Subject: Six-axis robot arm with laser cleaning head

We build enclosed cells that strip rust and paint from steel parts by fibre laser. Our buyers are rail workshops and water utilities, who buy by tender and score upkeep as well as price. We need a floor-mounted six-axis robot arm with a cleaning head, 600 a year, at no more than €12,000 each. Cabinet, laser and chiller are ours.

The arm must reach 1,500 mm from its first axis to the wrist centre and carry 10 kg, centred up to 150 mm ahead of the flange and 50 mm off its axis. The first axis must turn 270° or more, at 160°/s or faster. We want ±0.1 mm repeatability, and the load must stay up when power fails. Supply is 220 V three-phase, 5 kW.

Arm and head may weigh 170 kg. Foot and cable socket must fit a 500 × 500 mm steel platform, which takes M10 studs. Our other tools need a flange with a 50 mm register, six M6 on a 40 mm circle and a 6 mm pin on that circle.

The 1080 nm fibre ends in a QBH plug, 44 mm across its two elbows for 6 mm water hose, with a rigid body standing 102 mm out of its receiver. The beam opens to 6 mm over 50 mm. The fibre must never bend tighter than 100 mm radius. Dry air comes at 0.5 bar in a 4 mm hose. We need a cleaning line at least 7 mm wide, with the nozzle at least 15 mm off the work.

The air in the cell carries rust and paint dust. The head must satisfy IEC 60825-1 for a class 4 source, yet its protective glass should change without tools. Axis positions must survive power cuts and upkeep. Bearings, seals and glass must be catalogue items.

## Design

**What 10 kg at full stretch asks of each axis**

The worst static pose is the arm stretched level. I estimate 21 kg for the lower arm, 15 kg for the elbow, 7.5 kg for the forearm and 2 kg for the wrist, drives included. With centres at 0.30, 0.66, 1.16 and 1.41 m from the shoulder axis, and the payload at 1.64 m, the shoulder holds 9.81 × (6.3 + 9.9 + 8.7 + 2.8 + 16.4) = 433 N m. The elbow holds about 160 N m by the same sum.

The payload sits 102 + 150 mm ahead of the wrist axis and 50 mm aside, a lever of 257 mm. That is 25 N m on J4 and J5, plus about 1 N m of wrist. J6 sees 10 × 9.81 × 0.05 = 4.9 N m.

**Links that add up to 1,500 mm**

The shoulder stands 120 mm ahead of J1. The lower arm is 620 mm, and the forearm 757 mm long and 150 mm above the elbow axis. Straight, that makes 120 + 620 + √(757² + 150²) = 1,512 mm. The spare 12 mm are for the head's fibre, which keeps J3 13.8° short of straight and so costs 10 mm. A 745 mm forearm would make 1,500 mm only when straight, and 1,490 mm with the head.

The lower arm stands on one side only. A yoke would need a second bearing at each joint and would close the ends where the motors go in. The price is torsion: elbow, forearm, wrist and payload weigh about 340 N and hang some 0.18 m beside the beam, so it carries about 60 N m. At the waist, a closed box of about 100 × 132 mm with 6 mm walls, that is 60,000 / (2 × 94 × 126 × 6) = 0.4 MPa of shear. Even J2's full 1,500 N m gives roughly 15 MPa in bending there, and sand-cast A356-T6 yields at about 165 MPa. Fatigue, and the hubs where pockets open the box, have still to be worked out.

**Turning the first axis with cables inside**

A motor on J1's axis would be simplest, but it blocks the middle, and the cables would have to sweep round the outside. I put the motor 94.5 mm behind the axis and drive a hollow cycloidal reducer through a 28:98 gear pair. The total ratio is 3.5 × 32.54 = 114.

The pair belongs before the reducer. Its two gears have 0.16 mm of play on a 73.5 mm radius. At the wrist that is 3.3 mm if the gears follow the reducer, and 0.1 mm if they precede it. Both gears are case-hardened 16MnCr5.

The guide tube's end bushes leave a 38 mm hole. The largest wired connector module measures 34.2 × 14.6 mm, or 37.2 mm across corners, so the harness can be made up on the bench and threaded through.

**Motors and reducers**

| Axis | Motor, reduction | Needed, static | Rated / peak |
|---|---|---|---|
| J1 | 2 kW, 114 | none | 490 / 1,225 N m |
| J2 | 2 kW, 121 | 433 N m | 600 / 1,500 N m |
| J3 | 1 kW, 107.67 | 160 N m | 245 / 612 N m |
| J4 | 400 W, 75 | 26 N m | 51 / 127 N m |
| J5 | 200 W, 80 | 26 N m | 29 / 56 N m |
| J6 | 100 W, 50 | 4.9 N m | 11 / 33 N m |

J1 turns about 60 kg m² of links and payload at full stretch. Leaving out the motor's own rotor, its peak torque brings that to 190°/s in 60 × 3.32 / 1,225 = 0.16 s. The motor then runs at 190 / 6 × 114 = 3,600 rpm.

J1 to J3 have cycloidal reducers, whose angular bearings also carry the arm. J4 to J6 have strain wave units with crossed rollers, which are light enough for the far end of the arm. Every axis motor has a brake. The shoulder's holds 9 × 121 = 1,089 N m.

**A wrist with no motor on it**

A motor behind the J6 reducer does not fit. At 96 mm long it would cross the J5 axis, where the heads of J5's output screws stand 14 mm from the J6 axis and the 40 mm motor needs 20 mm. Its cable would also flex with every wrist move. Both wrist motors therefore lie in the root of the fork. A belt in the left cheek drives J5. A belt in the right cheek turns a shaft on the J5 axis, and a mitre pair turns that drive into J6. J6 then turns with J5, and the controller must correct for it.

**Iron below, aluminium above**

The mass limit and the shoulder torque both call for light links, so lower arm, elbow, forearm and wrist body are A356 in the T6 state. Base and turret do not load the shoulder, and there iron is cheaper and stiffer. The base is grey iron. The turret is ductile iron, as its tower's 7 mm walls take the shoulder's torque and the blows of the stops.

All six are sand cast round cores. A metal die for an 800 mm arm is hard to pay back at 600 a year within this price. Sand casting asks for about 1.5° of draft on most walls and 2.5 mm of stock on the main machined faces.

The price also decides how much is shared. J1 and J2 use the same motor, and J4 and J5 the same motor pulley. One moulded ABS cover fits both cheeks. Flat covers and motor plates are laser cut, and the plates' slots tension the belts. The head's small 6061 blocks are milled.

**Folding the beam through a 9 mm nozzle**

The fibre end lies 50 mm behind the collimating lens, which gives the 6 mm beam. A mirror folds it at 54° of incidence and swings ±1.3°. With a 150 mm focus lens the line is 2 × 150 × tan(2 × 1.3° × cos 54°) = 8 mm. The focus falls 20 mm beyond the nozzle. At the tip the beam's edge swings 3.9 mm from the axis, inside a 4.5 mm radius.

The protective glass sits in a drawer held by one captive thumb screw. The mirror's hatch has two thumb screws and two cap screws, so it cannot be opened without a tool.

**The fibre goes outside**

The plug is 44 mm across its elbows and cannot pass the 38 mm hole in J1. Fibre, hoses and leads run in a sleeve tied to the lower arm, strapped under the forearm 370 mm behind the wrist, and looped to the head. The loops are 870 and 1,200 mm long. Two like moulded half shells lock on receiver and sleeve, so that pull and twist bypass the plug. Their bell mouth keeps the sleeve to the fibre's radius.

With the head fitted, the controller narrows J3 to −65/+50°, J4 to ±60°, J5 to −45/+90° and J6 to ±60°.

**Stops sized for the drive but not for a crash**

J1, J2, J3 and J5 have hard stops with 5 mm TPU buffers. At J1 the peak torque gives 1,225 / 0.15 = 8.2 kN on 12 × 18 mm, or 38 MPa. J3's buffers see the most, 612 / 0.091 = 6.7 kN on the 8 × 20 mm that the lug covers, or 42 MPa. Whether the TPU bears that is not shown, and must be settled with its maker's data. A full-speed crash of J1 at full stretch brings about ½ × 60 × 3.32² = 330 J, without the motor's rotor. The buffer takes at most 8.2 kN × 5 mm = 41 J before the force rises further. Blocks and buffers are then replaced and the block's channel checked for cracks. The stops must hold even then, which is missed: they need dampers for the whole energy, rotor included, to be worked out and crash-tested; these cost travel, but J2 and J3 must keep what the full reach needs.

**Assembly and upkeep**

The guide tube is pressed into the base. The turret comes down with its reducer, which is bolted from below. J2's drive and the lower arm follow. Elbow and forearm are built on the bench. The harness is threaded from the turret, down to the base and out to the elbow, before the forearm goes on. The head and its fibre follow, and the base is anchored last. On a loose foot the arm can tip, so the base is first bolted to a stand that is open below, and later hangs from a hoist until the platform's nuts are tight.

Two inline plugs behind the elbow's rear cover part the wrist harness, so that the J4 belt can be changed. Two lithium cells behind a side door feed the encoders of J1 to J4 through diodes, so one can be replaced while the other holds the count.

**Check against the brief**

- Reach: met. With the head's limits it is 120 + √(620² + 772² + 2 × 620 × 772 × cos 13.8°) = 1,502 mm, and 1,511 mm at J3's limit for the bare arm.
- Payload: rated torque covers the static load at every axis. J5 has the least to spare, 26 of 29 N m. Full-speed motion and the tilting load on the wrist's bearings are to be tested.
- First axis: met, 330° and 190°/s. The dampers at its stops may take 60° of that at most.
- Repeatability: to be tested.
- Load held without power: met by brake torque at every axis. Against the static loads in the table, the brakes hold 1,089 N m at J2, 409 at J3, 112 at J4, 120 at J5 and 17.5 at J6. On J4 to J6 the brake sits before the belt, so a broken belt frees the axis. When these belts are changed has still to be worked out from their load. The upkeep plan forbids anyone to reach under the tool unless it is propped.
- Supply: 220 V met. 5 kW is to be tested on a working cycle, as all six motors at their rating give 5.7 kW. A common limit that keeps the drives within 5 kW has to be worked out.
- Mass: not yet shown. The estimate is 153 of 170 kg, to be weighed, but leaves out the stops' dampers, whose mass must be added.
- Platform: met, 380 × 441 mm over foot and socket, with holes for M10 studs.
- Tool flange: met, with a 50 mm register, and six M6 and a 6 mm pin on a 40 mm circle.
- Plug, hoses and air: the connections are met, with a QBH receiver, 47 mm inside the cuff for the plug's 44 mm, and an elbow for the 4 mm air hose; air flow is to be tested.
- Fibre radius: to be tested. It is estimated at 102 mm or more within the head's limits, but with a 745 mm forearm. The longer one carries strap, second loop and head along as they were. It takes the strap 7 to 11 mm further from the tie on the lower arm, for which the first loop has 10 mm more. Only software keeps those limits. At the bare arm's full J6 travel the radius could fall to about 44 mm, so the controller has them as its default from the first move, and gives the bare arm's travel only when someone confirms that the head is off.
- Cleaning line and distance: met, 8 mm and 20 mm.
- Dust: to be tested. Cheeks, panel and battery door have gaskets. The motor caps and the elbow's rear cover go on over a bead of sealant, which is renewed whenever one is opened. It is free of silicone, which would spoil new paint on the cleaned parts.
- Glass without tools: met for the drawer. The glass lies in it under a lightly pressed PTFE ring, whose removal by hand is to be tested.
- IEC 60825-1: missed at the glass drawer, the rest to be assessed. The hatch needs a tool, but the drawer opens the beam path without one, so the source must be locked off first. A switch on the drawer must also break the laser's interlock loop; its kind, its seat and its leads to the source have to be worked out.
- Axis positions: met through power cuts, by the cells for J1 to J4 and by battery-free turn counters in J5 and J6. On cells, J5 and J6 would lose their count whenever the inline plugs are parted for the J4 belt. Changing one cell while the other stays plugged in, on leads of 115 and 150 mm, is to be tested. Missed for a belt change: it parts motor from axis, and that axis must be set again at its zero marks. A key across those marks and the motor's own brake can keep the pulleys in step, which is to be tested.
- Catalogue items: met for bearings, O-rings, lip seals and glass, and for belts and sealant too. Panel and battery door are sealed by lengths of 10 × 1 mm self-adhesive strip. Missed for the two cheek gaskets, which are cut to shape: the cheeks' rims are curved and 5 mm wide, too narrow for that strip. A rim that takes a catalogue seal has to be worked out.
- Price: not costed. Parts and assembly at 600 a year must be priced against the €12,000 before release.

J4 and J6 have no hard stop, so the wrist harness in J4 also relies on the controller.

The model below still lacks the dampers of the stops, the switch on the drawer and catalogue seals for the cheeks. Its release waits for these, for the belts' intervals and for the costing.

design.py (build123d, millimetres) builds the pieces and their assembly, and ends with product, the parts list, where each made piece names the folder of its shop programs. Its other words: bodies: what moves as one, the first standing still; joins: how the copies of a body hold; joints: a tree, each at 0 in the pose drawn; couples: gears, screws, belts and cables; order: each copy with the way it comes from, and how far; show: about six seconds of the product at work; stands: false if it is held, hung or bolted down; mounted: what a wall, door or bench holds; yearly: how many are made in a year; spec: the ratings, loads, sizes and flows of such a product; drives: what moves each axis; tools: tool points with their payload; unit: two parts of one bought reducer or screw; harnesses: wires and cables with their ends, holds and runs, cut to length. Part 1 of 5:

FILE: design.py
"""Six-axis industrial arm, 1500 mm reach and 10 kg payload, with a fibre laser cleaning head."""

import functools
import math
from dataclasses import dataclass, replace

from build123d import *


# ---------------------------------------------------------------- axes
SHOULDER_HEIGHT, SHOULDER_AHEAD, ARM_LENGTH = 460, 120, 620
FOREARM_OFFSET, FOREARM_LENGTH, WRIST_LENGTH = 150, 757, 102  # reaches 1502 with J3 at its limit for the head
POSE = {"J1": -3, "J2": -8, "J3": -2.5, "J4": 0, "J5": 60, "J6": 0}  # from lower arm upright, forearm level, flange forward
# The controller's limits, and the angles at which the buffers of the hard stops are met. J4 and J6 turn a full circle or more, and have no stop.
RANGE = {"J1": (-165, 165), "J2": (-70, 95), "J3": (-75, 85), "J4": (-180, 180), "J5": (-115, 115), "J6": (-360, 360)}
STOP = {"J1": (-172, 172), "J2": (-73, 98), "J3": (-78, 88), "J5": (-118, 118)}
# The limits that the controller keeps, in jog and in programs, while the laser head is the tool: they guard its fibre.
# They are its default. RANGE applies only once someone confirms that the head is off.
HEAD_RANGE = {**RANGE, "J3": (-65, 50), "J4": (-60, 60), "J5": (-45, 90), "J6": (-60, 60)}

# ---------------------------------------------------------------- general
DRAFT, STOCK, LEAD_IN = 1.5, 2.5, 0.5
PLAY = 0.04  # comes off every pilot and spigot
THIN, SHEET, PLATE = 1.21, 2.28, 4.76
COVER_WALL, COVER_LUG, SCALLOP = 2.5, 3, 9.4
CREASE_ROUND, ROOT_ROUND, SEAT_ROUND = 2, 1.3, 0.8  # inside radii of the moulded covers: along the bevel, at lugs and flange, round a screw's seat
EDGE_BREAK = 0.3  # on the castings' cut edges
PRESS, BEARING_PRESS = 0.06, 0.02  # interference of the guide tubes; m6 under a bearing
GASKET, GASKET_GAP, SEAL_STRIP = 1, 0.8, 10  # the strip's width
END_BUSH_LONG, J1_BUSH_BORE, J4_BUSH_BORE = 8, 38, 20  # in the mouths of the guide tubes; those of J1 pass a connector module of 34.2 x 14.6
BUSH_BEAD, BUSH_CATCH, BUSH_GROOVE = 0.3, 5, (0.4, 3)  # an end bush's bead: its height, and its root under the rim; the tube's groove for it: deep, wide
SEAL_DEEP, SEAL_WIDE = 0.75, 1.4  # an O-ring's room, in cords
PITCH = {3: 0.5, 4: 0.7, 5: 0.8, 6: 1, 8: 1.25, 10: 1.5, 12: 1.75}
CLEAR = {3: 3.4, 4: 4.5, 5: 5.5, 6: 6.6, 8: 9, 10: 11}
COUNTERBORE = {3: 6, 4: 8, 5: 9, 6: 11, 8: 15}
CAP_HEAD = {3: (5.5, 2.5), 4: (7, 3), 5: (8.5, 4), 6: (10, 5), 8: (13, 6), 10: (16, 8)}  # ISO 4762: head, key
BUTTON_HEAD = {3: (5.7, 1.65, 2), 4: (7.6, 2.2, 2.5), 5: (9.5, 2.75, 3), 8: (14, 4.4, 5)}  # ISO 7380: head, height, key
THUMB_HEAD, THUMB_THREAD = (6.5, 7), 3
KEY = {8: (2, 1), 14: (5, 2.3), 19: (6, 2.8), 22: (6, 2.8), 35: (5, 1.3)}  # DIN 6885: width, depth in the hub; the tube of 35 takes a low key
NOTCH = 6  # width and length of the zero notches

# ---------------------------------------------------------------- base
FOOT_HALF, FOOT_WAIST, FOOT_CORNER, FOOT_THICK = 190, 166, 142, 20
ANCHOR_FAR, ANCHOR_NEAR, ANCHOR_HOLE, ANCHOR_SPOT, ANCHOR_HIGH = 162, 123, 14, 34, 65
FOOT_DOWEL, FOOT_DOWEL_AT = 10, 140  # two holes that locate the base on its platform
BASE_CONE = [(310, 24), (280, 110), (268, 170), (264, 200)]  # diameter, height
BASE_WALL, BASE_DECK_UNDER, BASE_DECK_TOP, BASE_RECESS = 8, 152, 176, 244
BOX_HALF, BOX_BACK, BOX_TOP = 110, 214, 184
DOOR_SUNK, DOOR_CHAMFER = 4.5, 3  # the door's seat in the drafted wall, and the chamfer of its step, both at its lower edge
PANEL_SIZE, PANEL_WINDOW, PANEL_HEIGHT = (206, 150), (172, 120), 100
DOOR_SIZE, DOOR_WINDOW, DOOR_Y, DOOR_HEIGHT = (98, 116), (70, 96), 160, 112
SOCKET_HEIGHT, SOCKET_CUTOUT, SOCKET_SCREWS_APART = 64, (108, 35), (130, 32)  # size 24B heavy-duty connector
BRACKET_Y, BRACKET_REACH, BRACKET_LEG, BRACKET_WIDE = 104, 66, 34, 50  # hangs under the deck, with the clamp's screws facing the panel's window
TOOTHED_WASHER, RING_LUG, CONICAL_WASHER, EARTH_STUD = 0.6, 0.8, 1.2, 15  # each earth point takes one lug, between these two washers
EARTH_STACK = TOOTHED_WASHER + RING_LUG + CONICAL_WASHER
BOARD_SIZE, BOARD_HOLES, BOARD_THICK, STANDOFF = (70, 36), (61, 27), 1.6, 8
CELL_D, CELL_LONG, CELL_PAD, CELL_BED, CELL_CLAMP_WIDE, CELL_CLAMP_HALF = 18.5, 50.5, 6, 2, 20, 33.5  # ER18505
J1_TUBE_D, J1_TUBE_END, J1_TUBE_BORE = 48, 45, 40
J1_INLET_X, J1_INLET_Z, ZERO_BOSS_TOP = 133, 160.5, 195  # grease goes in under the reducer

# ---------------------------------------------------------------- turret
SKIRT_UNDER, SKIRT_BORE, J1_SEAT = 198, 270, 219
J1_LUG_REACH = 157
J1_BLOCK_Y, J1_BLOCK_UNDER = 170, 196
J1_PAD_LONG, J1_PAD_WIDE, J1_PAD_BEHIND, J1_PAD_TOE = 42, 90, 11, 12  # the base's pad for the stop block; its toe runs on under the lug
TURRET_DISC = [(282, SKIRT_UNDER), (282, 232), (296, 240), (296, 260), (276, 274), (120, 294), (0, 294)]
TOWER_HALF, TOWER_BACK, TOWER_RIM, TOWER_WALL = 77, 171, 404, 7
J1_DECK, J1_CHAMBER, J1_CHAMBER_TOP, J1_SEAL = 304, 160, 278, (45, 60, 8)
GEAR_MODULE, PINION_TEETH, CENTRE_TEETH, GEAR_FACE, BACKLASH = 1.5, 28, 98, 14, 0.08
PINION_ROOM = (52, 15)  # the cored pocket: across, and past the end of the motor's shaft
J1_MOTOR_Y = GEAR_MODULE * (PINION_TEETH + CENTRE_TEETH) / 2
TIE_POST_FOOT, TIE_POST_FACE, TIE_POST_SIZE, TIE_HEIGHT = -25, -11, (12, 7), 346  # cranked, to hold the bundle on the axis
CENTRE_GEAR_UNDER, CENTRE_GEAR_CIRCLE, SUN_BORE, SUN_D = 256, 90, 52, 62
J1_BEARING = (70, 90, 10)  # 6814
J1_SEAL_UNDER, J1_TUBE_TOP = J1_CHAMBER_TOP + J1_BEARING[2] + 1, J1_DECK + 3
J1_CAP_SIZE, J1_CAP_FLANGE, J1_CAP_HIGH, J1_CAP_BEVEL, J1_CAP_Y = (148, 176), (170, 182), 102, 26, 80
SHOULDER_D, SHOULDER_SEAM, SHOULDER_END, SHOULDER_WALL, J2_SEAT = 206, -80, 120, 7, -48
LOBE_ANGLE, LOBE_REACH, LOBE_WIDE = 28, 140, 84  # the cable way under the shoulder drum
J2_CAP_D, J2_CAP_DEEP, J2_CAP_BEVEL, J2_SPIGOT = 202, 78, 22, 16
BLOCK_SIZE, BLOCK_HOLES, BLOCK_SUNK, BLOCK_PAD_WIDE = (52, 22, 20), (-15, 4), 9, 40
BLOCK_NOSE, J2_BLOCK_NOSE, BLOCK_SPOT = 12, 16, 2  # the nose carries the buffers, and is longer at the shoulder
BUFFER_THICK, J2_LUG_LONG = 5, 34  # polyurethane of 95 Shore A, under 45 MPa at the drives' peak torque; in a crash the nose bends before the lug breaks
J2_BLOCK_X, J2_BLOCK_R, J2_PAD_END, J2_BLOCK_ANGLES = -68, 106, -38, (125, 323)
GLAND_THREAD, TURRET_GLAND, GLAND_SWEEP, GLAND_DROOP = (36, 1.5), (-80, 12, 364), 58, 42  # the sweep passes the M17 plug of J3

# ---------------------------------------------------------------- lower arm: x at each height above J2
ARM_OUTSIDE = [(-175, -112), (-198, 0), (-223, 120), (-234, 250), (-225, 370), (-203, 500), (-171, 620), (-146, 706)]
ARM_INSIDE = [(-86, -112), (-96, 0), (-118, 120), (-129, 250), (-125, 370), (-103, 500), (-78, 620), (-68, 706)]
ARM_WAIST, ARM_WAIST_AT, ARM_CROWN, ARM_EDGE, ARM_WALL = 66, 400, 5, 7, 6
ARM_J2_FACE, ARM_J3_FACE, ARM_J2_POCKET, ARM_J3_POCKET = -81.5, -63, 178, 128
ARM_HOLLOW, ARM_POCKET_WALL = (68, ARM_LENGTH - 50), 11  # the beam's core runs on round both pockets
J3_BLOCK_X, J3_BLOCK_R, J3_BLOCK_ANGLES = -80, 81, (270, 110)
J2_LUG_R, J3_LUG_R = J2_BLOCK_R + BLOCK_SIZE[2], J3_BLOCK_R + BLOCK_SIZE[2]
UPPER_PAD, LOWER_PAD = (-162, 72, 450), (-180, 82, 230)  # harness pads on the back
HARNESS_BORE, BASE_BUNDLE, HOLDER_WIDE, HOLDER_FOOT, GLAND_BORE, GLAND_LONG = 33, 20, 20, 7, 29, 18
CONDUIT_D, CONDUIT_RIB = 32, (30, 2)  # clamps, glands and cuff have ribs that lock in the conduit's corrugations: bore, width
SLEEVE_TIE = (58, -52)  # the bar on the harness bracket that the laser's sleeve is tied to
SPARE_TIE = (47, 24)

# ---------------------------------------------------------------- elbow
ELBOW_D, ELBOW_SEAM, ELBOW_END, ELBOW_SLANT, ELBOW_WALL, J3_SEAT = 156, -62, 132, 9, 6, -36
J3_CAP_D, J3_CAP_DEEP, J3_CAP_BEVEL = 152, 24, 14
BARREL_D, BARREL_FRONT, ELBOW_BACK, BAY_HALF, BAY_TOP, BAY_UNDER = 128, -226, 140, 51, 252, 84
J4_SEAT, J4_BRIDGE, J4_BELT_SPAN = -196, (28, 40), 62
J4_SHAFT_D, J4_SHAFT_SEAT, J4_SHAFT_BORE, J4_DOG = 38, 35, 29, 8
J4_KEY, J4_KEY_SUNK, CIRCLIP, CIRCLIP_GROOVE = (5, 3, 16), 1.9, 1.5, (33, 1.6)  # DIN 6885-3 and DIN 471
J4_TUBE_D, J4_TUBE_END, J4_TUBE_BORE, J4_TUBE_LONG = 26, 25, 22, 319
J4_FLANGE_D, J4_FLANGE_THICK, J4_SPIGOT, J4_CIRCLE = 126, 12, 88, 112
ELBOW_GLAND = (-68, 110, 166)
AIR_PORT = (-60, 74, 220)  # a plugged port for the user's air line
TIE_BAR, WRIST_BUNDLE, BUSH_LONG = (100, 106), 10, 14
TOP_PAD, EYE_THREAD, EYE_Y = 4, 12, -96  # the thread for a DIN 580 lifting eye stands over the centre of mass

# ---------------------------------------------------------------- forearm and wrist
TUBE_D, FOREARM_WALL, FOREARM_FLANGE = (90, 98), 5, 12
FORK_HALF, SLOT_HALF, SLOT_ROOT, CHEEK_R, CHEEK_FLOOR = 65, 40.5, 70, 53, 48
TAIL_R, TAIL_Y, CHEEK_COVER_DEEP, CHEEK_COVER_BEVEL = 51, 188, 17.5, 12
COVER_SCREWS_AT = [(-47, 0), (32, 46.5), (32, -46.5), (128, 45.5), (128, -45.5), (217, 34), (217, -34)]
J5_BELT_SPAN, J6_BELT_SPAN = 115, 190
POST_D, POST_LONG, POST_ASIDE, POST_THREAD, POST_SCREWED, POST_TIES = 12, 272, 21, 8, 12, (128, 266)
ZERO_PLUG_HEAD, ZERO_PLUG_LONG = (8, 4), 7  # shuts the zero pin's hole in the left belt chamber
STRAP_Y, STRAP_ANGLE, STRAP_DROP, STRAP_TWIST, WEBBING = 370, 8, 74, (12, 24), 1.4
WRIST_DRUM_D, WRIST_NECK_D, WRIST_NOSE_D, WRIST_HALF, WRIST_FACE = 90, 62, 79, 39, 58
TRUNNION_SPIGOT, TRUNNION_FROM, TRUNNION_TO = 32, 25, 54
SUPPORT_BEARING, GEAR_BEARING, SHAFT_BEARING, J4_BEARING = (50, 65, 7), (12, 24, 6), (10, 22, 6), (35, 47, 7)  # 6810, 6901, 6900, 6807
SUPPORT_BEARING_X, SUPPORT_FLOAT, END_PLAY = 43, 0.5, 0.15
MITRE_MODULE, MITRE_TEETH, MITRE_FACE, MITRE_BACK = 1.25, 20, 5, 23
MITRE_SHIM, MITRE_SEAL, MITRE_SEAL_X = 0.2, (12, 19, 5), 34  # shims of 0.1 to 0.3 set the mesh
LIP_LEAD_IN, CASE_LEAD_IN = (2.2, 4), (1.4, 2)  # DIN 3760 cones for a lip seal, of 15 degrees on the shaft and 20 in the bore: on the diameter, long
BELT_PITCH, BELT_WIDE, SMALL_TEETH, J4_TEETH, PULLEY_FACE = 5, 9, 24, 36, 10  # HTD 5M
GROOVE_ROOT, GROOVE_TIP, GROOVE_DEEP = 1.65, 0.48, 2.16  # radii and depth of the HTD 5M groove
PULLEY_RIM, PULLEY_LONG = 1.5, 21.5
FLANGE_D, FLANGE_THICK, FLANGE_CIRCLE, FLANGE_PIN, PIN_LONG, PIN_SUNK = 50, 13, 40, 6, 10, 6

# ---------------------------------------------------------------- laser tool
BOX_WIDE, BOX_DEEP, BOX_LONG, BOX_PLATE, BOX_WINDOW, BOX_SCREWS_APART = 136, 56, 92, 8, (30, 38), 44
MOUNT_PLATE_WIDE, MOUNT_PLATE_SCREWS_APART, BOX_WINDOW_X = 118, (80, 47), 37
MOUNT_WIDE, MOUNT_HIGH, MOUNT_LONG, MOUNT_Z, MOUNT_BORE_AT, MOUNT_SLIT = 36, 38, 122, 8, 98, 2
MIRROR_Z, BEAM_RISE, HEAD_WIDE, LEG_LONG, GALVO_SEAT, HEAD_FRONT, HEAD_TOP = 88, 18, 36, 61, 58, 23, 19
COLLIMATOR_D, COLLIMATOR_LONG, COLLIMATOR_FOCUS, COLLAR = 24, 40, 50, (26, 3)
RECEIVER_D, RECEIVER_LONG, RECEIVER_FLATS, FERRULE_D, BAYONET_AT, BAYONET_TURN = 33, 40, (26, 22, 25), 15.5, 32, 30  # QBH
PLUG_D, PLUG_END, PLUG_BOOT, WATER_ELBOW_D, WATER_OUT, WATER_AT, WATER_MOUTH = 22, 142, 14, 10, 17, 96, 114  # the QBH plug's rigid body, its boot and its two elbows for 6 mm hose
CUFF_D, CUFF_FROM, CUFF_TO, CUFF_TURN = 52, 2, 224, -10
CUFF_END_LEAN = 5  # the mould's halves shut on each other in the planes of the two ends
CUFF_NECK, CUFF_PLAY, CUFF_RIB_PITCH, CUFF_WINDOW, CUFF_WINDOW_AT, CUFF_LUG, INSERT = 20, 0.2, 6, (26, 5), 52, (8, 4), (4, 4)
FIBRE_BEND, CUFF_BELL = 100, 34  # the cuff's bell mouth keeps the sleeve to the fibre's least radius
CUFF_MIDDLE, CUFF_GRIP = (CUFF_FROM + CUFF_TO) / 2, CUFF_TO - CUFF_BELL - CUFF_NECK / 2
MIRROR_SIZE, MIRROR_TIP, MIRROR_FREE, WOBBLE = (9, 23, 1.4), 8, 12, 1.3  # the shaft ends 2.8 outside the 6 mm beam, which sweeps a line of 8 mm
SIDE_SCREWS_AT, LABEL_SIZE, LABEL_Y = ((-16, -14), (10, -18), (15, -3), (-42, -12)), (28, 50), 12
MIRROR_WINDOW, HATCH_RING, HATCH_SIZE, HATCH_SCREWS_X, HATCH_SCREWS_Y = 12, (16, 2), (27, 36), (4, -9), 14
BEAM_BORE, LENS_D, LENS_THICK, GLASS_D, GLASS_THICK = 16, 20, 4, 16, 2
GLASS_BED, PRESS_RING, DRAWER_LEAD_IN = 1.2, 2, 0.8  # the O-ring as squeezed under the glass, and the ring over it
GLASS_RECESS = GLASS_BED + GLASS_THICK + PRESS_RING
LENS_HOUSING_LONG, LENS_HOUSING_HIGH, DRAWER_SIZE, NOSE_SCREWS_APART = 36, 34, (22, 27.5, 8), (28, 26)
NOSE_PLATE, NOSE_LONG, NOZZLE_D, NOZZLE_LONG, TIP_D, TIP_LONG = 6, 26, 13, 40, 14, 24
NOZZLE_BORE, NOZZLE_THREAD, NOZZLE_SCREWED = 9, (12, 0.75), 14  # the bore passes the 6 mm beam at full wobble

# ---------------------------------------------------------------- O-rings of the grease chambers: bore, cord
CASE_RINGS, OUTPUT_RINGS = ((176, 2), (147, 2), (109, 2)), ((90, 2), (84, 2), (60, 2))  # J1, J2, J3
MAIN_MOTOR_RING, J3_MOTOR_RING, WRIST_RING, J6_RING = (110, 2), (70, 1.5), (32, 1), (48, 1)


# ================================================================ catalogue sizes of the bought drives
@dataclass(frozen=True)
class Servo:
    """AC servo with brake and encoder. The flange's face is at z = 0 and the shaft points to +z."""

    frame: float
    pilot: float
    circle: float
    screw: int
    flange: float
    long: float
    shaft: float
    shoulder: float
    tip: float
    end_screw: int
    power_plug: str
    sockets: tuple  # mouths of the power and the encoder socket on the +y side: x, z
    mouth: tuple
    leads: bool = False  # two flying leads come out there instead, with the plugs at their ends


MOTOR_2KW = Servo(130, 110, 145, 8, 12, 190, 22, 6, 50, 8, "M23 6", ((12, -149), (-14, -149)), (0, 0, 1))
MOTOR_1KW = Servo(80, 70, 90, 6, 9, 132, 19, 4, 35, 6, "M17 6", ((-12, -100), (9, -100)), (0, 0, 1))
MOTOR_400W = Servo(60, 50, 70, 5, 7, 119, 14, 4, 25, 5, "Mini-Fit 2x3", ((-9, -50), (9, -50)), (0, 0, 1), True)
MOTOR_200W = Servo(60, 50, 70, 5, 7, 100, 14, 4, 25, 5, "Micro-Fit 2x3", ((2, -26), (2, -42)), (-1, 0, 0), True)
MOTOR_100W = Servo(40, 30, 46, 4, 5, 96, 8, 4, 25, 3, "Micro-Fit 2x3", ((2, -54), (2, -69)), (1, 0, 0))
PLUG = {"M23 6": (28, 28, 12), "M17 6": (21, 21, 10), "Micro-Fit 2x3": (9.9, 6.9, 6), "Nano-Fit 2x4": (11, 6.5, 6), "lead": (8, 7, 8)}
ENCODER_PLUG = "Nano-Fit 2x4"  # no power plug fits it


@dataclass(frozen=True)
class Reducer:
    """The case's seating face is at z = 0 and the output points to +z. Bolt circles: diameter, count, thread, length.

    The output's threads stand evenly on one circle
    """

    d: float
    flange: float
    pilot: float
    pilot_long: float
    nose: float
    nose_long: float
    output: float
    face: float
    bore: float
    case_bolts: tuple
    output_bolts: tuple
    output_grip: float
    grease_hole: float = 0
    pressure_ring: tuple = (0, 0, 0)  # the made steel ring between the output's screw heads and a light-alloy casting: outside, hole, thickness


J1_UNIT = Reducer(222, 24, 180, 23, 178, 14, 150, 49, SUN_D + 0.1, (200, 8, 10, 40), (122, 9, 10, 35), 18, 39)
J2_UNIT = Reducer(183, 22, 151, 24, 151, 8, 134, 44, 38, (168, 16, 8, 35), (110, 12, 10, 35), 16, 34, (132, 88, PLATE))
J3_UNIT = Reducer(133, 18, 113, 20, 112, 6, 96, 37, 35, (123, 16, 5, 30), (78, 9, 8, 30), 13, 22, (97, 59, PLATE))
J4_UNIT = Reducer(110, 14, 90, 6, 93, 12, 85, 34, 44.1, (102, 12, 4, 25), (72, 12, 4, 16), 8)
WRIST_UNIT = Reducer(79, 8, 48, 5, 63, 21, 38, 31, 12.1, (71, 8, 4, 16), (23, 6, 5, 12), 6)
J5_UNIT = replace(WRIST_UNIT, output_grip=4.1, pressure_ring=(31.6, 0, 1.9))


# ================================================================ places
def place(at, way, side=None):
    """A frame at a point, with its z along way and its x along side."""
    return Plane(at, x_dir=side or ((0, 1, 0) if way[0] else (1, 0, 0)), z_dir=way).location


def ring(circle, count, z=0.0, start=0.0):
    return tuple(Rot(0, 0, start + 360 * k / count) * Pos(circle / 2, 0, z) for k in range(count))


def corners(wide, high, z=0.0):
    return tuple(Pos(i * wide / 2, j * high / 2, z) for i in (-1, 1) for j in (-1, 1))


def within(frame, places):
    return tuple(frame * p for p in places)


def on_drum(x, radius, angle):
    """On a drum about X, facing outward; the angle runs from the top toward the front."""
    return Rot(angle, 0, 0) * Pos(x, 0, radius)


HERE, FLIP = Location(), Rot(180, 0, 0)
LEFT, RIGHT, FRONT, BACK, UP, DOWN = (-1, 0, 0), (1, 0, 0), (0, -1, 0), (0, 1, 0), (0, 0, 1), (0, 0, -1)

# Links, in the product
TURRET = Rot(0, 0, POSE["J1"])
SHOULDER = Pos(0, -SHOULDER_AHEAD, SHOULDER_HEIGHT)
ARM = TURRET * SHOULDER * Rot(POSE["J2"], 0, 0)
ARM_TOP = Pos(0, 0, ARM_LENGTH)
ELBOW = ARM * ARM_TOP * Rot(POSE["J3"], 0, 0)
FOREARM = ELBOW * Pos(0, -FOREARM_LENGTH, FOREARM_OFFSET) * Rot(0, POSE["J4"], 0)
WRIST = FOREARM * Rot(POSE["J5"], 0, 0)
TOOL = WRIST * Pos(0, -WRIST_LENGTH, 0) * Rot(0, POSE["J6"], 0)
HEAD_AT = Pos(0, -BOX_LONG - BOX_PLATE - MOUNT_BORE_AT, MIRROR_Z) * Rot(-BEAM_RISE, 0, 0)
HEAD = TOOL * HEAD_AT

# Zero notches: the radius of their floor, and the side of the joint that they are on
ZERO = {"J1": (138, Vector(RIGHT).rotate(Axis.Z, 50)), "J2": (99.5, Vector(BACK).rotate(Axis.X, 15)), "J3": (74.5, Vector(BACK).rotate(Axis.X, 45)), "J4": (60, RIGHT), "J5": (41, BACK),
        "J6": (36.5, DOWN), "flange": (22, LEFT)}

# Seats, each in its link
ON_GASKET, PANEL_Y = Pos(0, 0, GASKET_GAP), BOX_BACK + GASKET_GAP
PANEL_SEAT, DOOR_SEAT = place((0, BOX_BACK, PANEL_HEIGHT), BACK, LEFT), place((-BOX_HALF, DOOR_Y, DOOR_HEIGHT), LEFT, FRONT)
PANEL_AT, DOOR_AT = PANEL_SEAT * ON_GASKET, DOOR_SEAT * ON_GASKET
SOCKET_AT = place((0, PANEL_Y + SHEET, SOCKET_HEIGHT), BACK, LEFT)
SOCKET_NUTS = within(SOCKET_AT * FLIP, corners(*SOCKET_SCREWS_APART, SHEET))
BOARD_AT = place((-42, PANEL_Y + SHEET - STANDOFF, 138), FRONT)
BOARD_STANDOFFS = within(BOARD_AT, corners(*BOARD_HOLES, -STANDOFF))
PANEL_EARTHS, BASE_EARTH_AT = tuple(place((x, PANEL_Y, 140), FRONT) for x in (26, 62)), place((66, 38, BASE_DECK_UNDER), DOWN)
BRACKET_AT = place((0, BRACKET_Y, BASE_DECK_UNDER), BACK, DOWN)
BASE_HOLDER_AT = place((0, BRACKET_Y, BASE_DECK_UNDER - BRACKET_REACH + 12), BACK)
CELLS_AT = place((-BOX_HALF - GASKET_GAP, DOOR_Y, DOOR_HEIGHT - 13), RIGHT)
CELL_STANDOFFS = tuple(CELLS_AT * Pos(s * (CELL_CLAMP_HALF - 4.5), 0, -SHEET) for s in (-1, 1))
ANCHORS = [Pos(x, y, FOOT_THICK) for x, y in ((-ANCHOR_NEAR, -ANCHOR_FAR), (ANCHOR_NEAR, -ANCHOR_FAR), (-ANCHOR_FAR, ANCHOR_NEAR), (ANCHOR_FAR, ANCHOR_NEAR))]
J1_AT = place((0, 0, J1_SEAT), DOWN)
J1_BLOCK_AT = place((0, J1_BLOCK_Y, J1_BLOCK_UNDER), UP, FRONT)
J1_MOTOR_AT = place((0, J1_MOTOR_Y, J1_DECK), DOWN)
CENTRE_GEAR_AT = Pos(0, 0, CENTRE_GEAR_UNDER)
J1_CAP_AT = Pos(0, J1_CAP_Y, TOWER_RIM)
J1_PLUGS = (place((0, -146, 251), FRONT), place((0, TOWER_BACK - 2, 290), BACK))  # under the gears, and the overflow above them
J1_INLET_AT = place((J1_INLET_X, 0, J1_INLET_Z), RIGHT)
J1_BUSHES = (Pos(0, 0, J1_TUBE_TOP), Pos(0, 0, BASE_DECK_UNDER) * FLIP)
BLOCK_BUFFERS = tuple(place((BLOCK_SIZE[0] / 2 - BLOCK_NOSE, s * (BLOCK_SIZE[1] / 2 - BUFFER_THICK), BLOCK_SIZE[2] / 2), (0, s, 0)) for s in (-1, 1))
TURRET_GLAND_AT = place(TURRET_GLAND, LEFT)
BEND_AT, BEND_OUTLET = TURRET_GLAND_AT * Rot(0, 0, GLAND_DROOP), place((GLAND_SWEEP, 0, GLAND_SWEEP + 6), RIGHT)
J2_AT = place((J2_SEAT, 0, 0), LEFT)
J2_MOTOR_AT = Rot(LOBE_ANGLE, 0, 0) * place((0, 0, 0), LEFT)
J2_CAP_AT = SHOULDER * Rot(LOBE_ANGLE, 0, 0) * place((SHOULDER_END, 0, 0), RIGHT)
J2_BLOCKS = tuple(SHOULDER * on_drum(J2_BLOCK_X, J2_BLOCK_R, a) * Rot(0, 0, 180) for a in J2_BLOCK_ANGLES)
J3_AT = place((J3_SEAT, 0, 0), LEFT)
J3_BLOCKS = tuple(ARM_TOP * on_drum(J3_BLOCK_X, J3_BLOCK_R, a) for a in J3_BLOCK_ANGLES)
ARM_PLUGS = tuple(at * Pos(r, 0, u.face + u.output_grip) for at, u in ((J2_AT, J2_UNIT), (ARM_TOP * J3_AT, J3_UNIT)) for r in (0, u.grease_hole))
UPPER_PAD_AT, LOWER_HOLDER_AT = place(UPPER_PAD, BACK, LEFT), place(LOWER_PAD, BACK, LEFT)
UPPER_HOLDER_AT = UPPER_PAD_AT * Pos(22, 42, PLATE)
J3_MOTOR_AT = place((4, 0, 0), LEFT, FRONT)
J3_CAP_AT = Pos(ELBOW_END, 0, 0) * Rot(0, ELBOW_SLANT, 0) * place((0, 0, 0), RIGHT)
J4_AT = place((0, J4_SEAT, FOREARM_OFFSET), FRONT)
J4_BRIDGE_AT = place((0, J4_BRIDGE[1], FOREARM_OFFSET), BACK, DOWN)
J4_MOTOR_AT = J4_BRIDGE_AT * Pos(-J4_BELT_SPAN, 0, 0)
J4_SHAFT_AT = place((0, J4_SEAT + 10, FOREARM_OFFSET), BACK, DOWN)
REAR_COVER_AT = place((0, ELBOW_BACK, 0), BACK, LEFT)
ELBOW_GLAND_AT, AIR_PORT_AT = place(ELBOW_GLAND, LEFT), place(AIR_PORT, LEFT)
EYE_AT = Pos(0, EYE_Y, BAY_TOP + TOP_PAD)
J4_OUTPUT_AT = Pos(0, FOREARM_LENGTH, -FOREARM_OFFSET) * J4_AT
J4_FLANGE_AT = J4_OUTPUT_AT * Pos(0, 0, J4_UNIT.face)
J4_TUBE_AT = J4_FLANGE_AT * Pos(0, 0, J4_FLANGE_THICK + 3)
POST_AT = J4_TUBE_AT * Pos(-POST_ASIDE, 0)
J4_DOWEL_AT = Pos(0, J4_CIRCLE / 2, J4_FLANGE_THICK)
FOREARM_END = FOREARM_LENGTH + J4_SEAT - J4_UNIT.face - J4_FLANGE_THICK
J5_AT = place((-CHEEK_FLOOR - WRIST_UNIT.flange, 0, 0), RIGHT)
J5_ZERO_AT = place((-CHEEK_FLOOR, ZERO["J5"][0] + NOTCH / 2, 0), LEFT)
J5_MOTOR_AT = place((-CHEEK_FLOOR, J5_BELT_SPAN, 0), LEFT, FRONT)
J5_PULLEY_AT = J5_MOTOR_AT * Pos(J5_BELT_SPAN, 0, 0)
J6_MOTOR_AT = place((CHEEK_FLOOR, J6_BELT_SPAN, 0), RIGHT)
J6_PULLEY_AT = J6_MOTOR_AT * Pos(-J6_BELT_SPAN, 0, 0)
PULLEY_SEAT = Pos(0, 0, MOTOR_200W.shoulder)
PULLEY_TOP = MOTOR_200W.shoulder + PULLEY_LONG
SHAFT_BEARING_X = CHEEK_FLOOR + MOTOR_100W.shoulder - END_PLAY - SHAFT_BEARING[2]
CHEEK_COVERS = (place((-FORK_HALF, 0, 0), LEFT), place((FORK_HALF, 0, 0), RIGHT))
ACROSS, ALONG = place((0, 0, 0), RIGHT), place((0, 0, 0), FRONT)
J6_AT = ALONG * Pos(0, 0, WRIST_FACE)
J6_GEAR_AT = ALONG * Rot(0, 0, 180 / MITRE_TEETH)
MITRE_GRUB_AT, MITRE_KEY_AT, PULLEY_KEY_AT = place((9.8, 0, 18.5), RIGHT), place((2.8, 0, 17), RIGHT), place((2.8, 0, 58), RIGHT)
J4_KEY_AT = place((J4_SHAFT_SEAT / 2 - J4_KEY_SUNK, 0, PULLEY_TOP - J4_KEY[2] / 2), RIGHT)
J4_HUB_GRUB_AT = place(((J4_SHAFT_SEAT - PLAY) / 2 + 5, 0, -17), RIGHT)
WRIST_PLUGS = tuple(on_drum(3, WRIST_NECK_D / 2 - 2, angle) for angle in (-5, -90))
J5_BUFFERS = tuple(Rot(angle, 0, 0) * place((0, 7 - WRIST_FACE, -s * (WRIST_NOSE_D / 2 + BUFFER_THICK)), (0, 0, s), BACK) for angle, s in zip(STOP["J5"], (-1, 1)))
TOOL_FACE = ALONG * Rot(0, 0, 90)
FLANGE_AT = TOOL_FACE * Pos(0, 0, WRIST_FACE + WRIST_UNIT.face - WRIST_LENGTH)
BOX_FLOOR_AT = ALONG * Pos(0, 0, BOX_LONG - BOX_PLATE)
BOX_SIDES = tuple(place((x, -BOX_LONG / 2, 0), RIGHT) for x in (-BOX_WIDE / 2, BOX_WIDE / 2 - BOX_PLATE))
MOUNT_PLATE_AT = ALONG * Pos(0, 0, BOX_LONG)
MOUNT_AT = place((0, -BOX_LONG - BOX_PLATE, MOUNT_Z - MOUNT_HIGH / 2), UP, FRONT)
LEG_AT = Rot(BEAM_RISE, 0, 0) * place((0, 0, -LEG_LONG), DOWN)
GALVO_AT = Rot(45 + BEAM_RISE / 2, 0, 0) * place((0, 0, -GALVO_SEAT), DOWN)
LENS_HOUSING_AT = ALONG * Pos(0, 0, HEAD_FRONT)
NOSE_AT = LENS_HOUSING_AT * Pos(0, 0, LENS_HOUSING_LONG)
GAS_PORT_AT = place((HEAD_WIDE / 2, 0, 24), RIGHT)
DRAWER_AT = place((0, LENS_HOUSING_HIGH / 2, 8), BACK)
GLASS_AT = place((0, GLASS_THICK + PRESS_RING - DRAWER_SIZE[2] / 2, -LENS_HOUSING_HIGH / 2), FRONT)
SIDE_COVER_AT, HATCH_AT = place((THIN - HEAD_WIDE / 2, 0, 0), LEFT, FRONT), place((HEAD_WIDE / 2, 0, 0), RIGHT)
QBH_AT = LEG_AT * Pos(0, 0, COLLIMATOR_LONG) * Rot(0, 0, CUFF_TURN)
FIBRE_END = LENS_THICK / 2 + COLLIMATOR_FOCUS - COLLIMATOR_LONG  # in the receiver, one focal length behind the middle of the lens
WATER_PORTS = tuple(Pos(0, s * WATER_OUT, WATER_MOUTH) for s in (-1, 1))
CUFF_AXIS = place((0, -CUFF_MIDDLE, 0), BACK, DOWN)  # in a half shell, whose parting face is z = 0
CUFF_HALVES = tuple(QBH_AT * Rot(0, 0, turn) * CUFF_AXIS.inverse() for turn in (90, 270))
STRAP_AT = place((0, STRAP_Y, 0), FRONT) * Rot(0, 0, STRAP_ANGLE)
STRAP_EYE = Pos(0, -STRAP_DROP, 0) * Rot(0, 0, -STRAP_ANGLE) * Rot(*STRAP_TWIST, 0)


# ================================================================ screwed joints
@dataclass(frozen=True, eq=False)
class Screws:
    """Like screws of one joint. Each place lies under a head, with z away from the work; grip is the thickness that they clamp.

    Those of reducers, motors and stops are class 12.9, and zinc flake coated where bright. All screws and set screws but those of covers, cells, cuff, earth and drawer go in with medium thread lock.
    The earth screws keep their threads bare, and are locked by their washers.
    """

    size: int
    length: int
    grip: float
    places: tuple
    kind: str = "ISO4762"

    def at(self, frame):
        return replace(self, places=within(frame, self.places))

    def seen_from(self, frame):
        return self.at(frame.inverse())


def case_screws(unit):
    circle, count, size, length = unit.case_bolts
    return Screws(size, length, unit.flange, ring(circle, count, unit.flange, 180 / count))


def output_screws(unit):
    circle, count, size, length = unit.output_bolts
    grip = unit.output_grip + unit.pressure_ring[2]
    return Screws(size, length, grip, ring(circle, count, unit.face + grip, 180 / count * bool(unit.grease_hole)))


def ring_seat(unit):
    return Pos(0, 0, unit.face + unit.output_grip)


def motor_screws(motor, length):
    return Screws(motor.screw, length, motor.flange, within(FLIP, ring(motor.circle, 4, motor.flange, 45)))


def holder_screws(bore, length=12):
    return Screws(5, length, HOLDER_FOOT, tuple(Pos(s * (bore / 2 + 9), 0, HOLDER_FOOT) for s in (-1, 1)))


def plate_screws(points):
    return Screws(4, 12, PLATE, tuple(Pos(x, y, PLATE) for x, y in points))


def pulley_screw(size):
    length, kind = {3: (8, "ISO4762"), 5: (10, "ISO7380")}[size]
    return Screws(size, length, SHEET + 0.5, (Pos(0, 0, PULLEY_TOP + SHEET),), kind)


PANEL_SCREWS = Screws(4, 10, SHEET + GASKET_GAP, (*corners(190, 134, SHEET), Pos(0, 67, SHEET), Pos(0, -67, SHEET))).at(PANEL_AT)
SOCKET_SCREWS = Screws(4, 10, 5, corners(*SOCKET_SCREWS_APART, 5)).at(SOCKET_AT)
BOARD_SCREWS = Screws(3, 8, BOARD_THICK, corners(*BOARD_HOLES, BOARD_THICK)).at(BOARD_AT)
BRACKET_SCREWS = Screws(5, 12, PLATE, tuple(place((PLATE, y, 7 - BRACKET_LEG), RIGHT) for y in (-12, 12))).at(BRACKET_AT)
EARTH_SCREW = Screws(5, 12, EARTH_STACK, (BASE_EARTH_AT * Pos(0, 0, EARTH_STACK),))
DOOR_SCREWS = Screws(4, 10, SHEET + GASKET_GAP, corners(84, 102, SHEET)).at(DOOR_AT)
CELL_SCREWS = Screws(3, 8, THIN, tuple(p * Pos(0, 0, STANDOFF + THIN) for p in CELL_STANDOFFS))
CENTRE_GEAR_SCREWS = Screws(5, 20, GEAR_FACE, ring(CENTRE_GEAR_CIRCLE, 6, GEAR_FACE)).at(CENTRE_GEAR_AT)
PINION_SCREW = Screws(8, 20, 3.5, (Pos(0, 0, MOTOR_2KW.tip + 3.5),), "ISO7380").at(J1_MOTOR_AT)  # its low head turns 4 over the reducer's case
J1_CAP_SCREWS = Screws(4, 10, COVER_LUG, corners(159, 120, COVER_LUG), "ISO7380").at(J1_CAP_AT)
J2_GEAR_SCREW = Screws(8, 40, 28, (Pos(0, 0, MOTOR_2KW.tip + 28),))
J2_CAP_SCREWS = Screws(4, 10, COVER_WALL, tuple(Rot(0, 0, a) * place((J2_CAP_D / 2, 0, 9), RIGHT) for a in (147, 33, 213, 327)), "ISO7380").at(J2_CAP_AT)
BLOCK_SCREWS = Screws(8, 30, BLOCK_SIZE[2] - BLOCK_SPOT, tuple(Pos(x, 0, BLOCK_SIZE[2] - BLOCK_SPOT) for x in BLOCK_HOLES))
PAD_SCREWS = Screws(6, 16, PLATE, tuple(Pos(x, 0, PLATE) for x in (-18, 18))).at(UPPER_PAD_AT)
ARM_EARTH_SCREW = Screws(5, 20, PLATE + EARTH_STACK, (UPPER_PAD_AT * Pos(0, 0, PLATE + EARTH_STACK),))
J3_GEAR_SCREW = Screws(6, 40, 29, (Pos(0, 0, MOTOR_1KW.tip + 29),))
J3_CAP_SCREWS = Screws(4, 10, COVER_LUG, ring(139, 4, COVER_LUG), "ISO7380")
J4_PLATE_SCREWS = plate_screws([(x, y) for x in (-16, 18) for y in (-38, 38)]).at(J4_BRIDGE_AT)
REAR_COVER_SCREWS = Screws(4, 10, SHEET, tuple(Pos(s * x, z, SHEET) for s in (-1, 1) for x, z in ((41, BAY_TOP - 12), (57, 150), (32, 93))), "ISO7380")
FOREARM_SCREWS = Screws(6, 25, FOREARM_FLANGE, ring(J4_CIRCLE, 8, J4_FLANGE_THICK + FOREARM_FLANGE, 22.5)).at(J4_FLANGE_AT)
J5_CASE_SCREWS = case_screws(WRIST_UNIT).at(J5_AT * Pos(0, 0, WRIST_UNIT.flange) * FLIP)
J5_PLATE_SCREWS = plate_screws([(41, 0), (-42, 10), (-42, -26)]).at(J5_MOTOR_AT)
J6_PLATE_SCREWS = plate_screws([(29.5, 0), (-33, 10), (-33, -26)]).at(J6_MOTOR_AT)
CHEEK_SCREWS = Screws(4, 10, COVER_LUG, tuple(Pos(y, z, COVER_LUG) for y, z in COVER_SCREWS_AT), "ISO7380")
TRUNNION_SCREWS = Screws(4, 25, TRUNNION_TO - WRIST_HALF, ring(41, 4, TRUNNION_TO, 45))
TOOL_SCREWS = Screws(6, 16, BOX_PLATE, ring(FLANGE_CIRCLE, 6, BOX_PLATE, 30)).at(TOOL_FACE)
BOX_TOP_SCREWS = Screws(4, 16, BOX_PLATE + 2, within(FLIP, corners(BOX_WIDE - BOX_PLATE, BOX_SCREWS_APART, 2))).at(ALONG)
BOX_FLOOR_SCREWS = Screws(4, 16, BOX_PLATE, corners(BOX_WIDE - BOX_PLATE, BOX_SCREWS_APART, BOX_PLATE)).at(BOX_FLOOR_AT)
MOUNT_SCREWS = Screws(5, 20, BOX_PLATE, tuple(Pos(0, MOUNT_Z, 0) * p * FLIP for p in corners(26, 24))).at(MOUNT_PLATE_AT)
MOUNT_PLATE_SCREWS = Screws(4, 16, BOX_PLATE, corners(*MOUNT_PLATE_SCREWS_APART, BOX_PLATE)).at(MOUNT_PLATE_AT)
CLAMP_SCREW = Screws(5, 20, 11, (place((MOUNT_LONG - 6.5, 10, MOUNT_HIGH / 2), BACK),))
GALVO_SCREWS = Screws(3, 8, 3, tuple(Pos(x, 0, 3) for x in (-13, 13))).at(GALVO_AT)
NOSE_SCREWS = Screws(3, 50, NOSE_PLATE + LENS_HOUSING_LONG, corners(*NOSE_SCREWS_APART, NOSE_PLATE)).at(NOSE_AT)
HEAD_SCREWS = Screws(4, 40, MOUNT_HIGH - 5, tuple(Pos(x, -11, MOUNT_HIGH - 5) for x in (-13, 13))).at(LEG_AT)
SIDE_COVER_SCREWS = Screws(3, 6, THIN, tuple(Pos(x, y, THIN) for x, y in SIDE_SCREWS_AT), "ISO7380")
# The thumb screws hold one edge of the hatch on its O-ring. Two cap screws hold the other, and make it a cover that takes a tool, as IEC 60825-1 asks over a class 4 beam.
HATCH_SCREWS = Screws(3, 8, SHEET, tuple(Pos(x, HATCH_SCREWS_Y, SHEET) for x in HATCH_SCREWS_X), "thumb")
HATCH_LOCK_SCREWS = Screws(3, 8, SHEET, tuple(Pos(x, -HATCH_SCREWS_Y, SHEET) for x in (-9, 9)))
CUFF_SCREWS = Screws(3, 8, CUFF_LUG[1], tuple(Pos((CUFF_D - CUFF_LUG[0]) / 2, z - CUFF_MIDDLE, CUFF_LUG[1]) for z in (12, CUFF_GRIP)))
CUFF_INSERTS = tuple(Pos(-p.position.X, p.position.Y, CUFF_LUG[1]) for p in CUFF_SCREWS.places)
DRAWER_SCREW = Screws(3, 8, 2, (Pos(0, -8, 2),), "thumb")


# ================================================================ sketches
def outline(points):
    """A polygon; a third number rounds that corner."""
    with BuildSketch() as sketch:
        flat = [p[:2] for p in points]
        area = sum(a[0] * b[1] - a[1] * b[0] for a, b in zip(flat, flat[1:] + flat[:1]))
        Polygon(*(flat if area > 0 else flat[::-1]), align=None)
        for u, v, *radius in points:
            if radius:
                fillet(sketch.vertices().sort_by_distance((u, v, 0))[0], radius[0])
    return sketch.sketch


def oblong(wide, high, radius=0.0, at=(0, 0)):
    with BuildSketch() as sketch:
        with Locations(at):
            RectangleRounded(wide, high, radius) if radius else Rectangle(wide, high)
    return sketch.sketch


def disc(d, at=(0, 0)):
    with BuildSketch() as sketch:
        with Locations(at):
            Circle(d / 2)
    return sketch.sketch


def hexagon(across_flats):
    with BuildSketch() as sketch:
        RegularPolygon(across_flats / 2, 6, major_radius=False)
    return sketch.sketch


def polar(radius, angle):
    return radius * math.cos(angle), radius * math.sin(angle)


def stop_flank(angle, side, *heights):
    """Points of a lug's flank, which lies flat on the buffer of a stop block at that angle from +y. Side 1 faces the smaller angles."""
    return [tuple(Vector(side * BLOCK_SIZE[1] / 2, h).rotate(Axis.Z, angle))[:2] for h in heights]


def half_tooth(module, teeth, radius):
    """Half the angle that an involute tooth of 20 degrees takes up at a radius."""
    pitch, involute = module * teeth / 2, lambda a: math.tan(a) - a
    pressure = math.radians(20)
    return (math.pi * module / 2 - BACKLASH) / (2 * pitch) + involute(pressure) - involute(math.acos(min(pitch * math.cos(pressure) / radius, 1)))

def gear_outline(module, teeth):
    pitch = module * teeth / 2
    root, tip, step = pitch - 1.25 * module, pitch + 1.1 * module, 2 * math.pi / teeth
    rise, fall = ([polar(r, s * half_tooth(module, teeth, r)) for r in (root, pitch, tip)] for s in (-1, 1))
    with BuildLine() as tooth:
        ThreePointArc(*rise)
        Line(rise[2], fall[2])
        ThreePointArc(*fall[::-1])
        Line(fall[0], polar(root, step - half_tooth(module, teeth, root)))
    with BuildSketch() as sketch:
        make_face([edge.rotate(Axis.Z, 360 * k / teeth) for k in range(teeth) for edge in tooth.edges()])
    return sketch.sketch


# ================================================================ features
@dataclass(frozen=True)
class Feature:
    """A machined feature. Each place lies at its mouth, with z out of the metal."""

    kind: str
    places: tuple
    d: float = 0
    depth: float = 0
    detail: object = None


FEATURES, _building = {}, []


def piece(make):
    """Builds a piece once, and keeps its list of machined features."""

    @functools.cache
    @functools.wraps(make)
    def built(*sizes):
        _building.append([])
        shape = make(*sizes)
        FEATURES[id(shape)] = _building.pop()
        return shape

    return built


def features_of(shape):
    return FEATURES[id(shape)]


def note(*feature):
    if _building:
        _building[-1].append(Feature(*feature))


def prism(sketch, low, high, at=HERE, mode=Mode.ADD, taper=0):
    """Extrudes a sketch from low to high along the z of a frame."""
    way = Plane(at).z_dir * math.copysign(1, high - low)
    face = (at * Pos(0, 0, low) * sketch).face()
    extrude(face if face.normal_at().dot(way) > 0 else -face, abs(high - low), dir=way, taper=taper, mode=mode)


def rod(d, low, high, at=HERE, mode=Mode.ADD):
    prism(disc(d), low, high, at, mode)


def spin(profile, at=HERE, mode=Mode.ADD):
    """Revolves a closed profile of (diameter, z, corner radius) about the z of a frame."""
    revolve(at * (Plane.XZ * outline([(d / 2, *rest) for d, *rest in profile])), Axis(at.position, Plane(at).z_dir), mode=mode)


def stepped(*steps, hole=False):
    """A stepped contour from (diameter, z where it starts) and the last z, with a lead-in at both ends."""
    *steps, end = steps
    points = [p for (d, z), top in zip(steps, [*(z for _, z in steps[1:]), end]) for p in ((d, z), (d, top))]
    (d0, z0), (d1, z1), less = points[0], points[-1], -2 * LEAD_IN if hole else 2 * LEAD_IN
    return [(d0 - less, z0), (d0, z0 + LEAD_IN), *points[1:-1], (d1, z1 - LEAD_IN), (d1 - less, z1)]


def bent(line, thick, wide):
    """A strip along a middle line of (x, z), bent with an inner radius of one thickness."""
    note("bent", (HERE,), thick, wide, line)
    with BuildSketch(Plane.XZ) as section:
        with BuildLine():
            FilletPolyline(*line, radius=1.5 * thick)
        trace(line_width=thick)
    extrude(section.sketch, wide / 2, both=True)


def turned(outside, inside=()):
    """The turned blank: the outer and the inner contour as (diameter, z), both with z rising."""
    note("turned", (HERE,), 0, 0, (outside, inside))
    spin([*outside, *(inside or [(0, outside[0][1]), (0, outside[-1][1])])[::-1]])


def blank(sketch, low, high, at=HERE):
    """The outer contour of a piece that is milled from a block or cut from sheet."""
    note("blank", (at * Pos(0, 0, high),), 0, high - low, sketch)
    prism(sketch, low, high, at)


def sink(places, d, depth):
    with Locations(*places):
        Cylinder(d / 2, depth, align=(Align.CENTER, Align.CENTER, Align.MAX), mode=Mode.SUBTRACT)


def drill(places, d, depth, through=True):
    note("drill", tuple(places), d, depth, through)
    sink(places, d, depth)


def bore(places, d, depth, fit=False, through=False, above=0.0):
    """A round seat with a flat floor, which also takes away what stands above its mouth. A fit is H7, with a lead-in."""
    places = (places,) if isinstance(places, Location) else tuple(places)
    d += PLAY * (fit and d > 100)  # beyond the boring head a fit is milled, and so a little wider
    note("bore", places, d, depth, (fit, through, above))
    sink([p * Pos(0, 0, above) for p in places], d, depth + above)
    if fit:
        with Locations(*places):
            Cone(d / 2, d / 2 + LEAD_IN, LEAD_IN, align=(Align.CENTER, Align.CENTER, Align.MAX), mode=Mode.SUBTRACT)


def seal_groove(at, hole, cord):
    """The groove for an O-ring in a face."""
    middle, wide, deep = hole + cord, SEAL_WIDE * cord, SEAL_DEEP * cord
    note("seal", (at,), middle, deep, wide)
    prism(disc(middle + wide) - disc(middle - wide), -deep, 0, at, Mode.SUBTRACT)


def seal_recess(at, hole, cord):
    """The recess for an O-ring round a pilot. Gives the frame of its floor."""
    deep = round(SEAL_DEEP * cord, 2)
    bore(at, round(hole + 2 * SEAL_WIDE * cord, 1), deep)
    return at * Pos(0, 0, -deep)


def sealed_pilot(at, o_ring, depth):
    floor = seal_recess(at, *o_ring)
    bore(floor, o_ring[0], depth - (at.position - floor.position).length, fit=True)


def motor_pilot(seat, unit, motor_at, o_ring):
    """Bored from the reducer's side, in line with its seat, with the O-ring's recess and a lead-in on the motor's side."""
    floor, d = seat * Pos(0, 0, -unit.pilot_long - 1), o_ring[0]
    web = (floor.position - motor_at.position).length
    bore(floor, d, web + STOCK, fit=True, through=True)
    mouth = seal_recess(motor_at * FLIP, *o_ring)
    note("lead-in", (mouth,), d, web)
    spin([(0, 0), (d + 2 * LEAD_IN, 0), (d - 2, LEAD_IN + 1), (0, LEAD_IN + 1)], mouth * FLIP, Mode.SUBTRACT)


def countersink(mouths, d, depth, from_behind=False):
    """Breaks the mouths of holes that lie open to the hand. from_behind: by a back chamfer that goes through the hole."""
    note("countersink", tuple(at * FLIP if from_behind else at for at in mouths), d, depth, from_behind)
    with Locations(*mouths):
        Cone(d / 2, d / 2 + LEAD_IN, LEAD_IN, align=(Align.CENTER, Align.CENTER, Align.MAX), mode=Mode.SUBTRACT)


def tap(places, size, depth, through=False, pitch=None):
    pitch = pitch or PITCH[size]
    note("tap", tuple(places), size, depth, (pitch, through))
    sink(places, size, depth)
    sink(places, round(size - pitch + 0.01, 1), depth + pitch * (4 if through else 2))


def face_off(at, sketch, stock):
    """Mills the area of a sketch flat, down to the frame's plane."""
    note("face", (at * Pos(0, 0, stock),), 0, stock, sketch)
    prism(sketch, 0, stock, at, Mode.SUBTRACT)


def break_edges(*faces, from_behind=False):
    """The outline and the windows of the faces in these planes are broken by EDGE_BREAK, which is left undrawn. from_behind: by a back chamfer, for a face that no spindle looks at."""
    note("rim", tuple(at * FLIP if from_behind else at for at in faces), 0, EDGE_BREAK, from_behind)


def pocket(places, sketch, depth, through=False):
    places = (places,) if isinstance(places, Location) else tuple(places)
    note("pocket", places, 0, depth, (sketch, through))
    for at in places:
        prism(sketch, -depth, 0, at, Mode.SUBTRACT)


def zero_notch(face, radius, side, long=NOTCH):
    """A notch in the rim of a joint's face. At the axis' zero a gauge key drops into it and into its twin across the joint"""
    at = Plane(face.position, x_dir=side, z_dir=Plane(face).z_dir).location
    pocket(at * Pos(radius + NOTCH, 0), oblong(2 * NOTCH, NOTCH, NOTCH / 2 - 0.01), long)


def stop_seat(block):
    """The channel in which a stop block lies. Its walls take the blow, and the screws only hold the block down."""
    pocket(block * Pos(-3, 0, BLOCK_SUNK + 1), oblong(BLOCK_SIZE[0] + 22, BLOCK_SIZE[1] + 0.1, 5), BLOCK_SUNK + 1)


def bush_groove(mouth, tube):
    """The groove in a guide tube's mouth into which its end bush snaps."""
    (deep, wide), at = BUSH_GROOVE, mouth * Pos(0, 0, 0.2 - BUSH_CATCH)
    note("inner groove", (at,), tube + 2 * deep, wide)
    sink([at], tube + 2 * deep, wide)


def key_seat(at):
    """For a key of 2 x 2 x 10 in a shaft of 8."""
    pocket(at * Pos(0, 0, 1.2), oblong(2, 10, 0.999), 1.2)


def clearance(screws, far_side=False, depth=None):
    """Clearance holes, drilled from under the heads or from the far side."""
    places = [p * Pos(0, 0, -screws.grip) * FLIP for p in screws.places] if far_side else screws.places
    drill(places, CLEAR[screws.size], depth or screws.grip)


def counterbore(screws, depth):
    mouths = [p * Pos(0, 0, depth) for p in screws.places]
    drill(mouths, CLEAR[screws.size], screws.grip + depth)
    bore(mouths, COUNTERBORE[screws.size], depth)


def threads(screws, through=None):
    """Tapped holes for screws: blind, past their tips, or through a wall of that thickness."""
    depth = through or math.ceil(screws.length - screws.grip + 1.5 * PITCH[screws.size])
    tap([p * Pos(0, 0, -screws.grip) for p in screws.places], screws.size, depth, bool(through))


def male_thread(at, size, pitch, length):
    note("male", (at,), size, length, (pitch, False))


def keyway(shaft, low, high):
    wide, deep = KEY[shaft]
    note("keyway", (Pos(0, 0, high),), shaft, high - low)
    prism(oblong(shaft / 2 + deep, wide, at=((shaft / 2 + deep) / 2, 0)), low, high, mode=Mode.SUBTRACT)


def shaft_key(shaft, low, high):
    wide, deep = KEY[shaft]
    prism(oblong(2 * deep - 0.4, wide - 2 * PLAY, at=(shaft / 2, 0)), low, high)


def slab(sketch, half, edge):
    """A cast slab: a side outline (y, z) drawn both ways along X with draft, and its two rims rounded."""
    with BuildPart() as part:
        extrude(Plane.YZ * sketch, half, both=True, taper=DRAFT)
        fillet([e for f in part.faces().filter_by(Axis.X) for e in f.edges()], edge)
    return part.part


def blend(part, solid, radius):
    """Joins a solid to the part, with a fillet where the two meet."""
    before = part.part
    add(solid)
    fillet(new_edges(before, solid, combined=part.part), radius)


def spun(profile, at=HERE):
    with BuildPart() as part:
        spin(profile, at)
    return part.part


def scallop(deep, wall):
    """The room for a screw's head in a cover's edge, open toward +x; with wall, the lug under it as well."""
    half = SCALLOP / 2 + wall
    with BuildPart() as part:
        with BuildSketch(Plane.XY.offset(-(COVER_LUG + 1) * bool(wall))):
            with Locations((15 - half, 0)):
                SlotOverall(30, 2 * half)
        extrude(amount=deep + 4, taper=-2)
        if not wall:
            fillet(part.faces().sort_by(Axis.Z)[0].edges(), SEAT_ROUND)
    return part.part


def dome(shape, deep, bevel, wall=0.0, lugs=()):
    """The outside of a moulded cover, or with wall the room in it. shape(inset) gives its outline; lugs are the scallops for screws."""
    lean, ease = math.tan(math.radians(DRAFT)), wall * 0.4
    with BuildPart() as part:
        levels = ((0, wall), (deep - bevel - ease, wall + lean * (deep - bevel)), (deep - wall, bevel + ease + lean * deep))
        loft([Pos(0, 0, z) * shape(inset) for z, inset in levels], ruled=True)
        fillet([e for e in part.edges() if min((e @ 0).Z, (e @ 1).Z) > 1 and abs((e @ 0).Z - (e @ 1).Z) < 0.01], CREASE_ROUND + COVER_WALL - wall)
        for lug in lugs:
            rim = shape(0).wire().closest_points(Vertex(lug.position.X, lug.position.Y, 0))[0]
            outward = lug * Rot(0, 0, math.degrees(math.atan2(rim.Y - lug.position.Y, rim.X - lug.position.X)) - lug.orientation.Z)
            before, cut = part.part, outward * scallop(deep, wall)
            add(cut, mode=Mode.SUBTRACT)
            if wall:
                fillet([e for e in new_edges(before, cut, combined=part.part) if e.center().Z > 0.01], ROOT_ROUND)
    return part.part
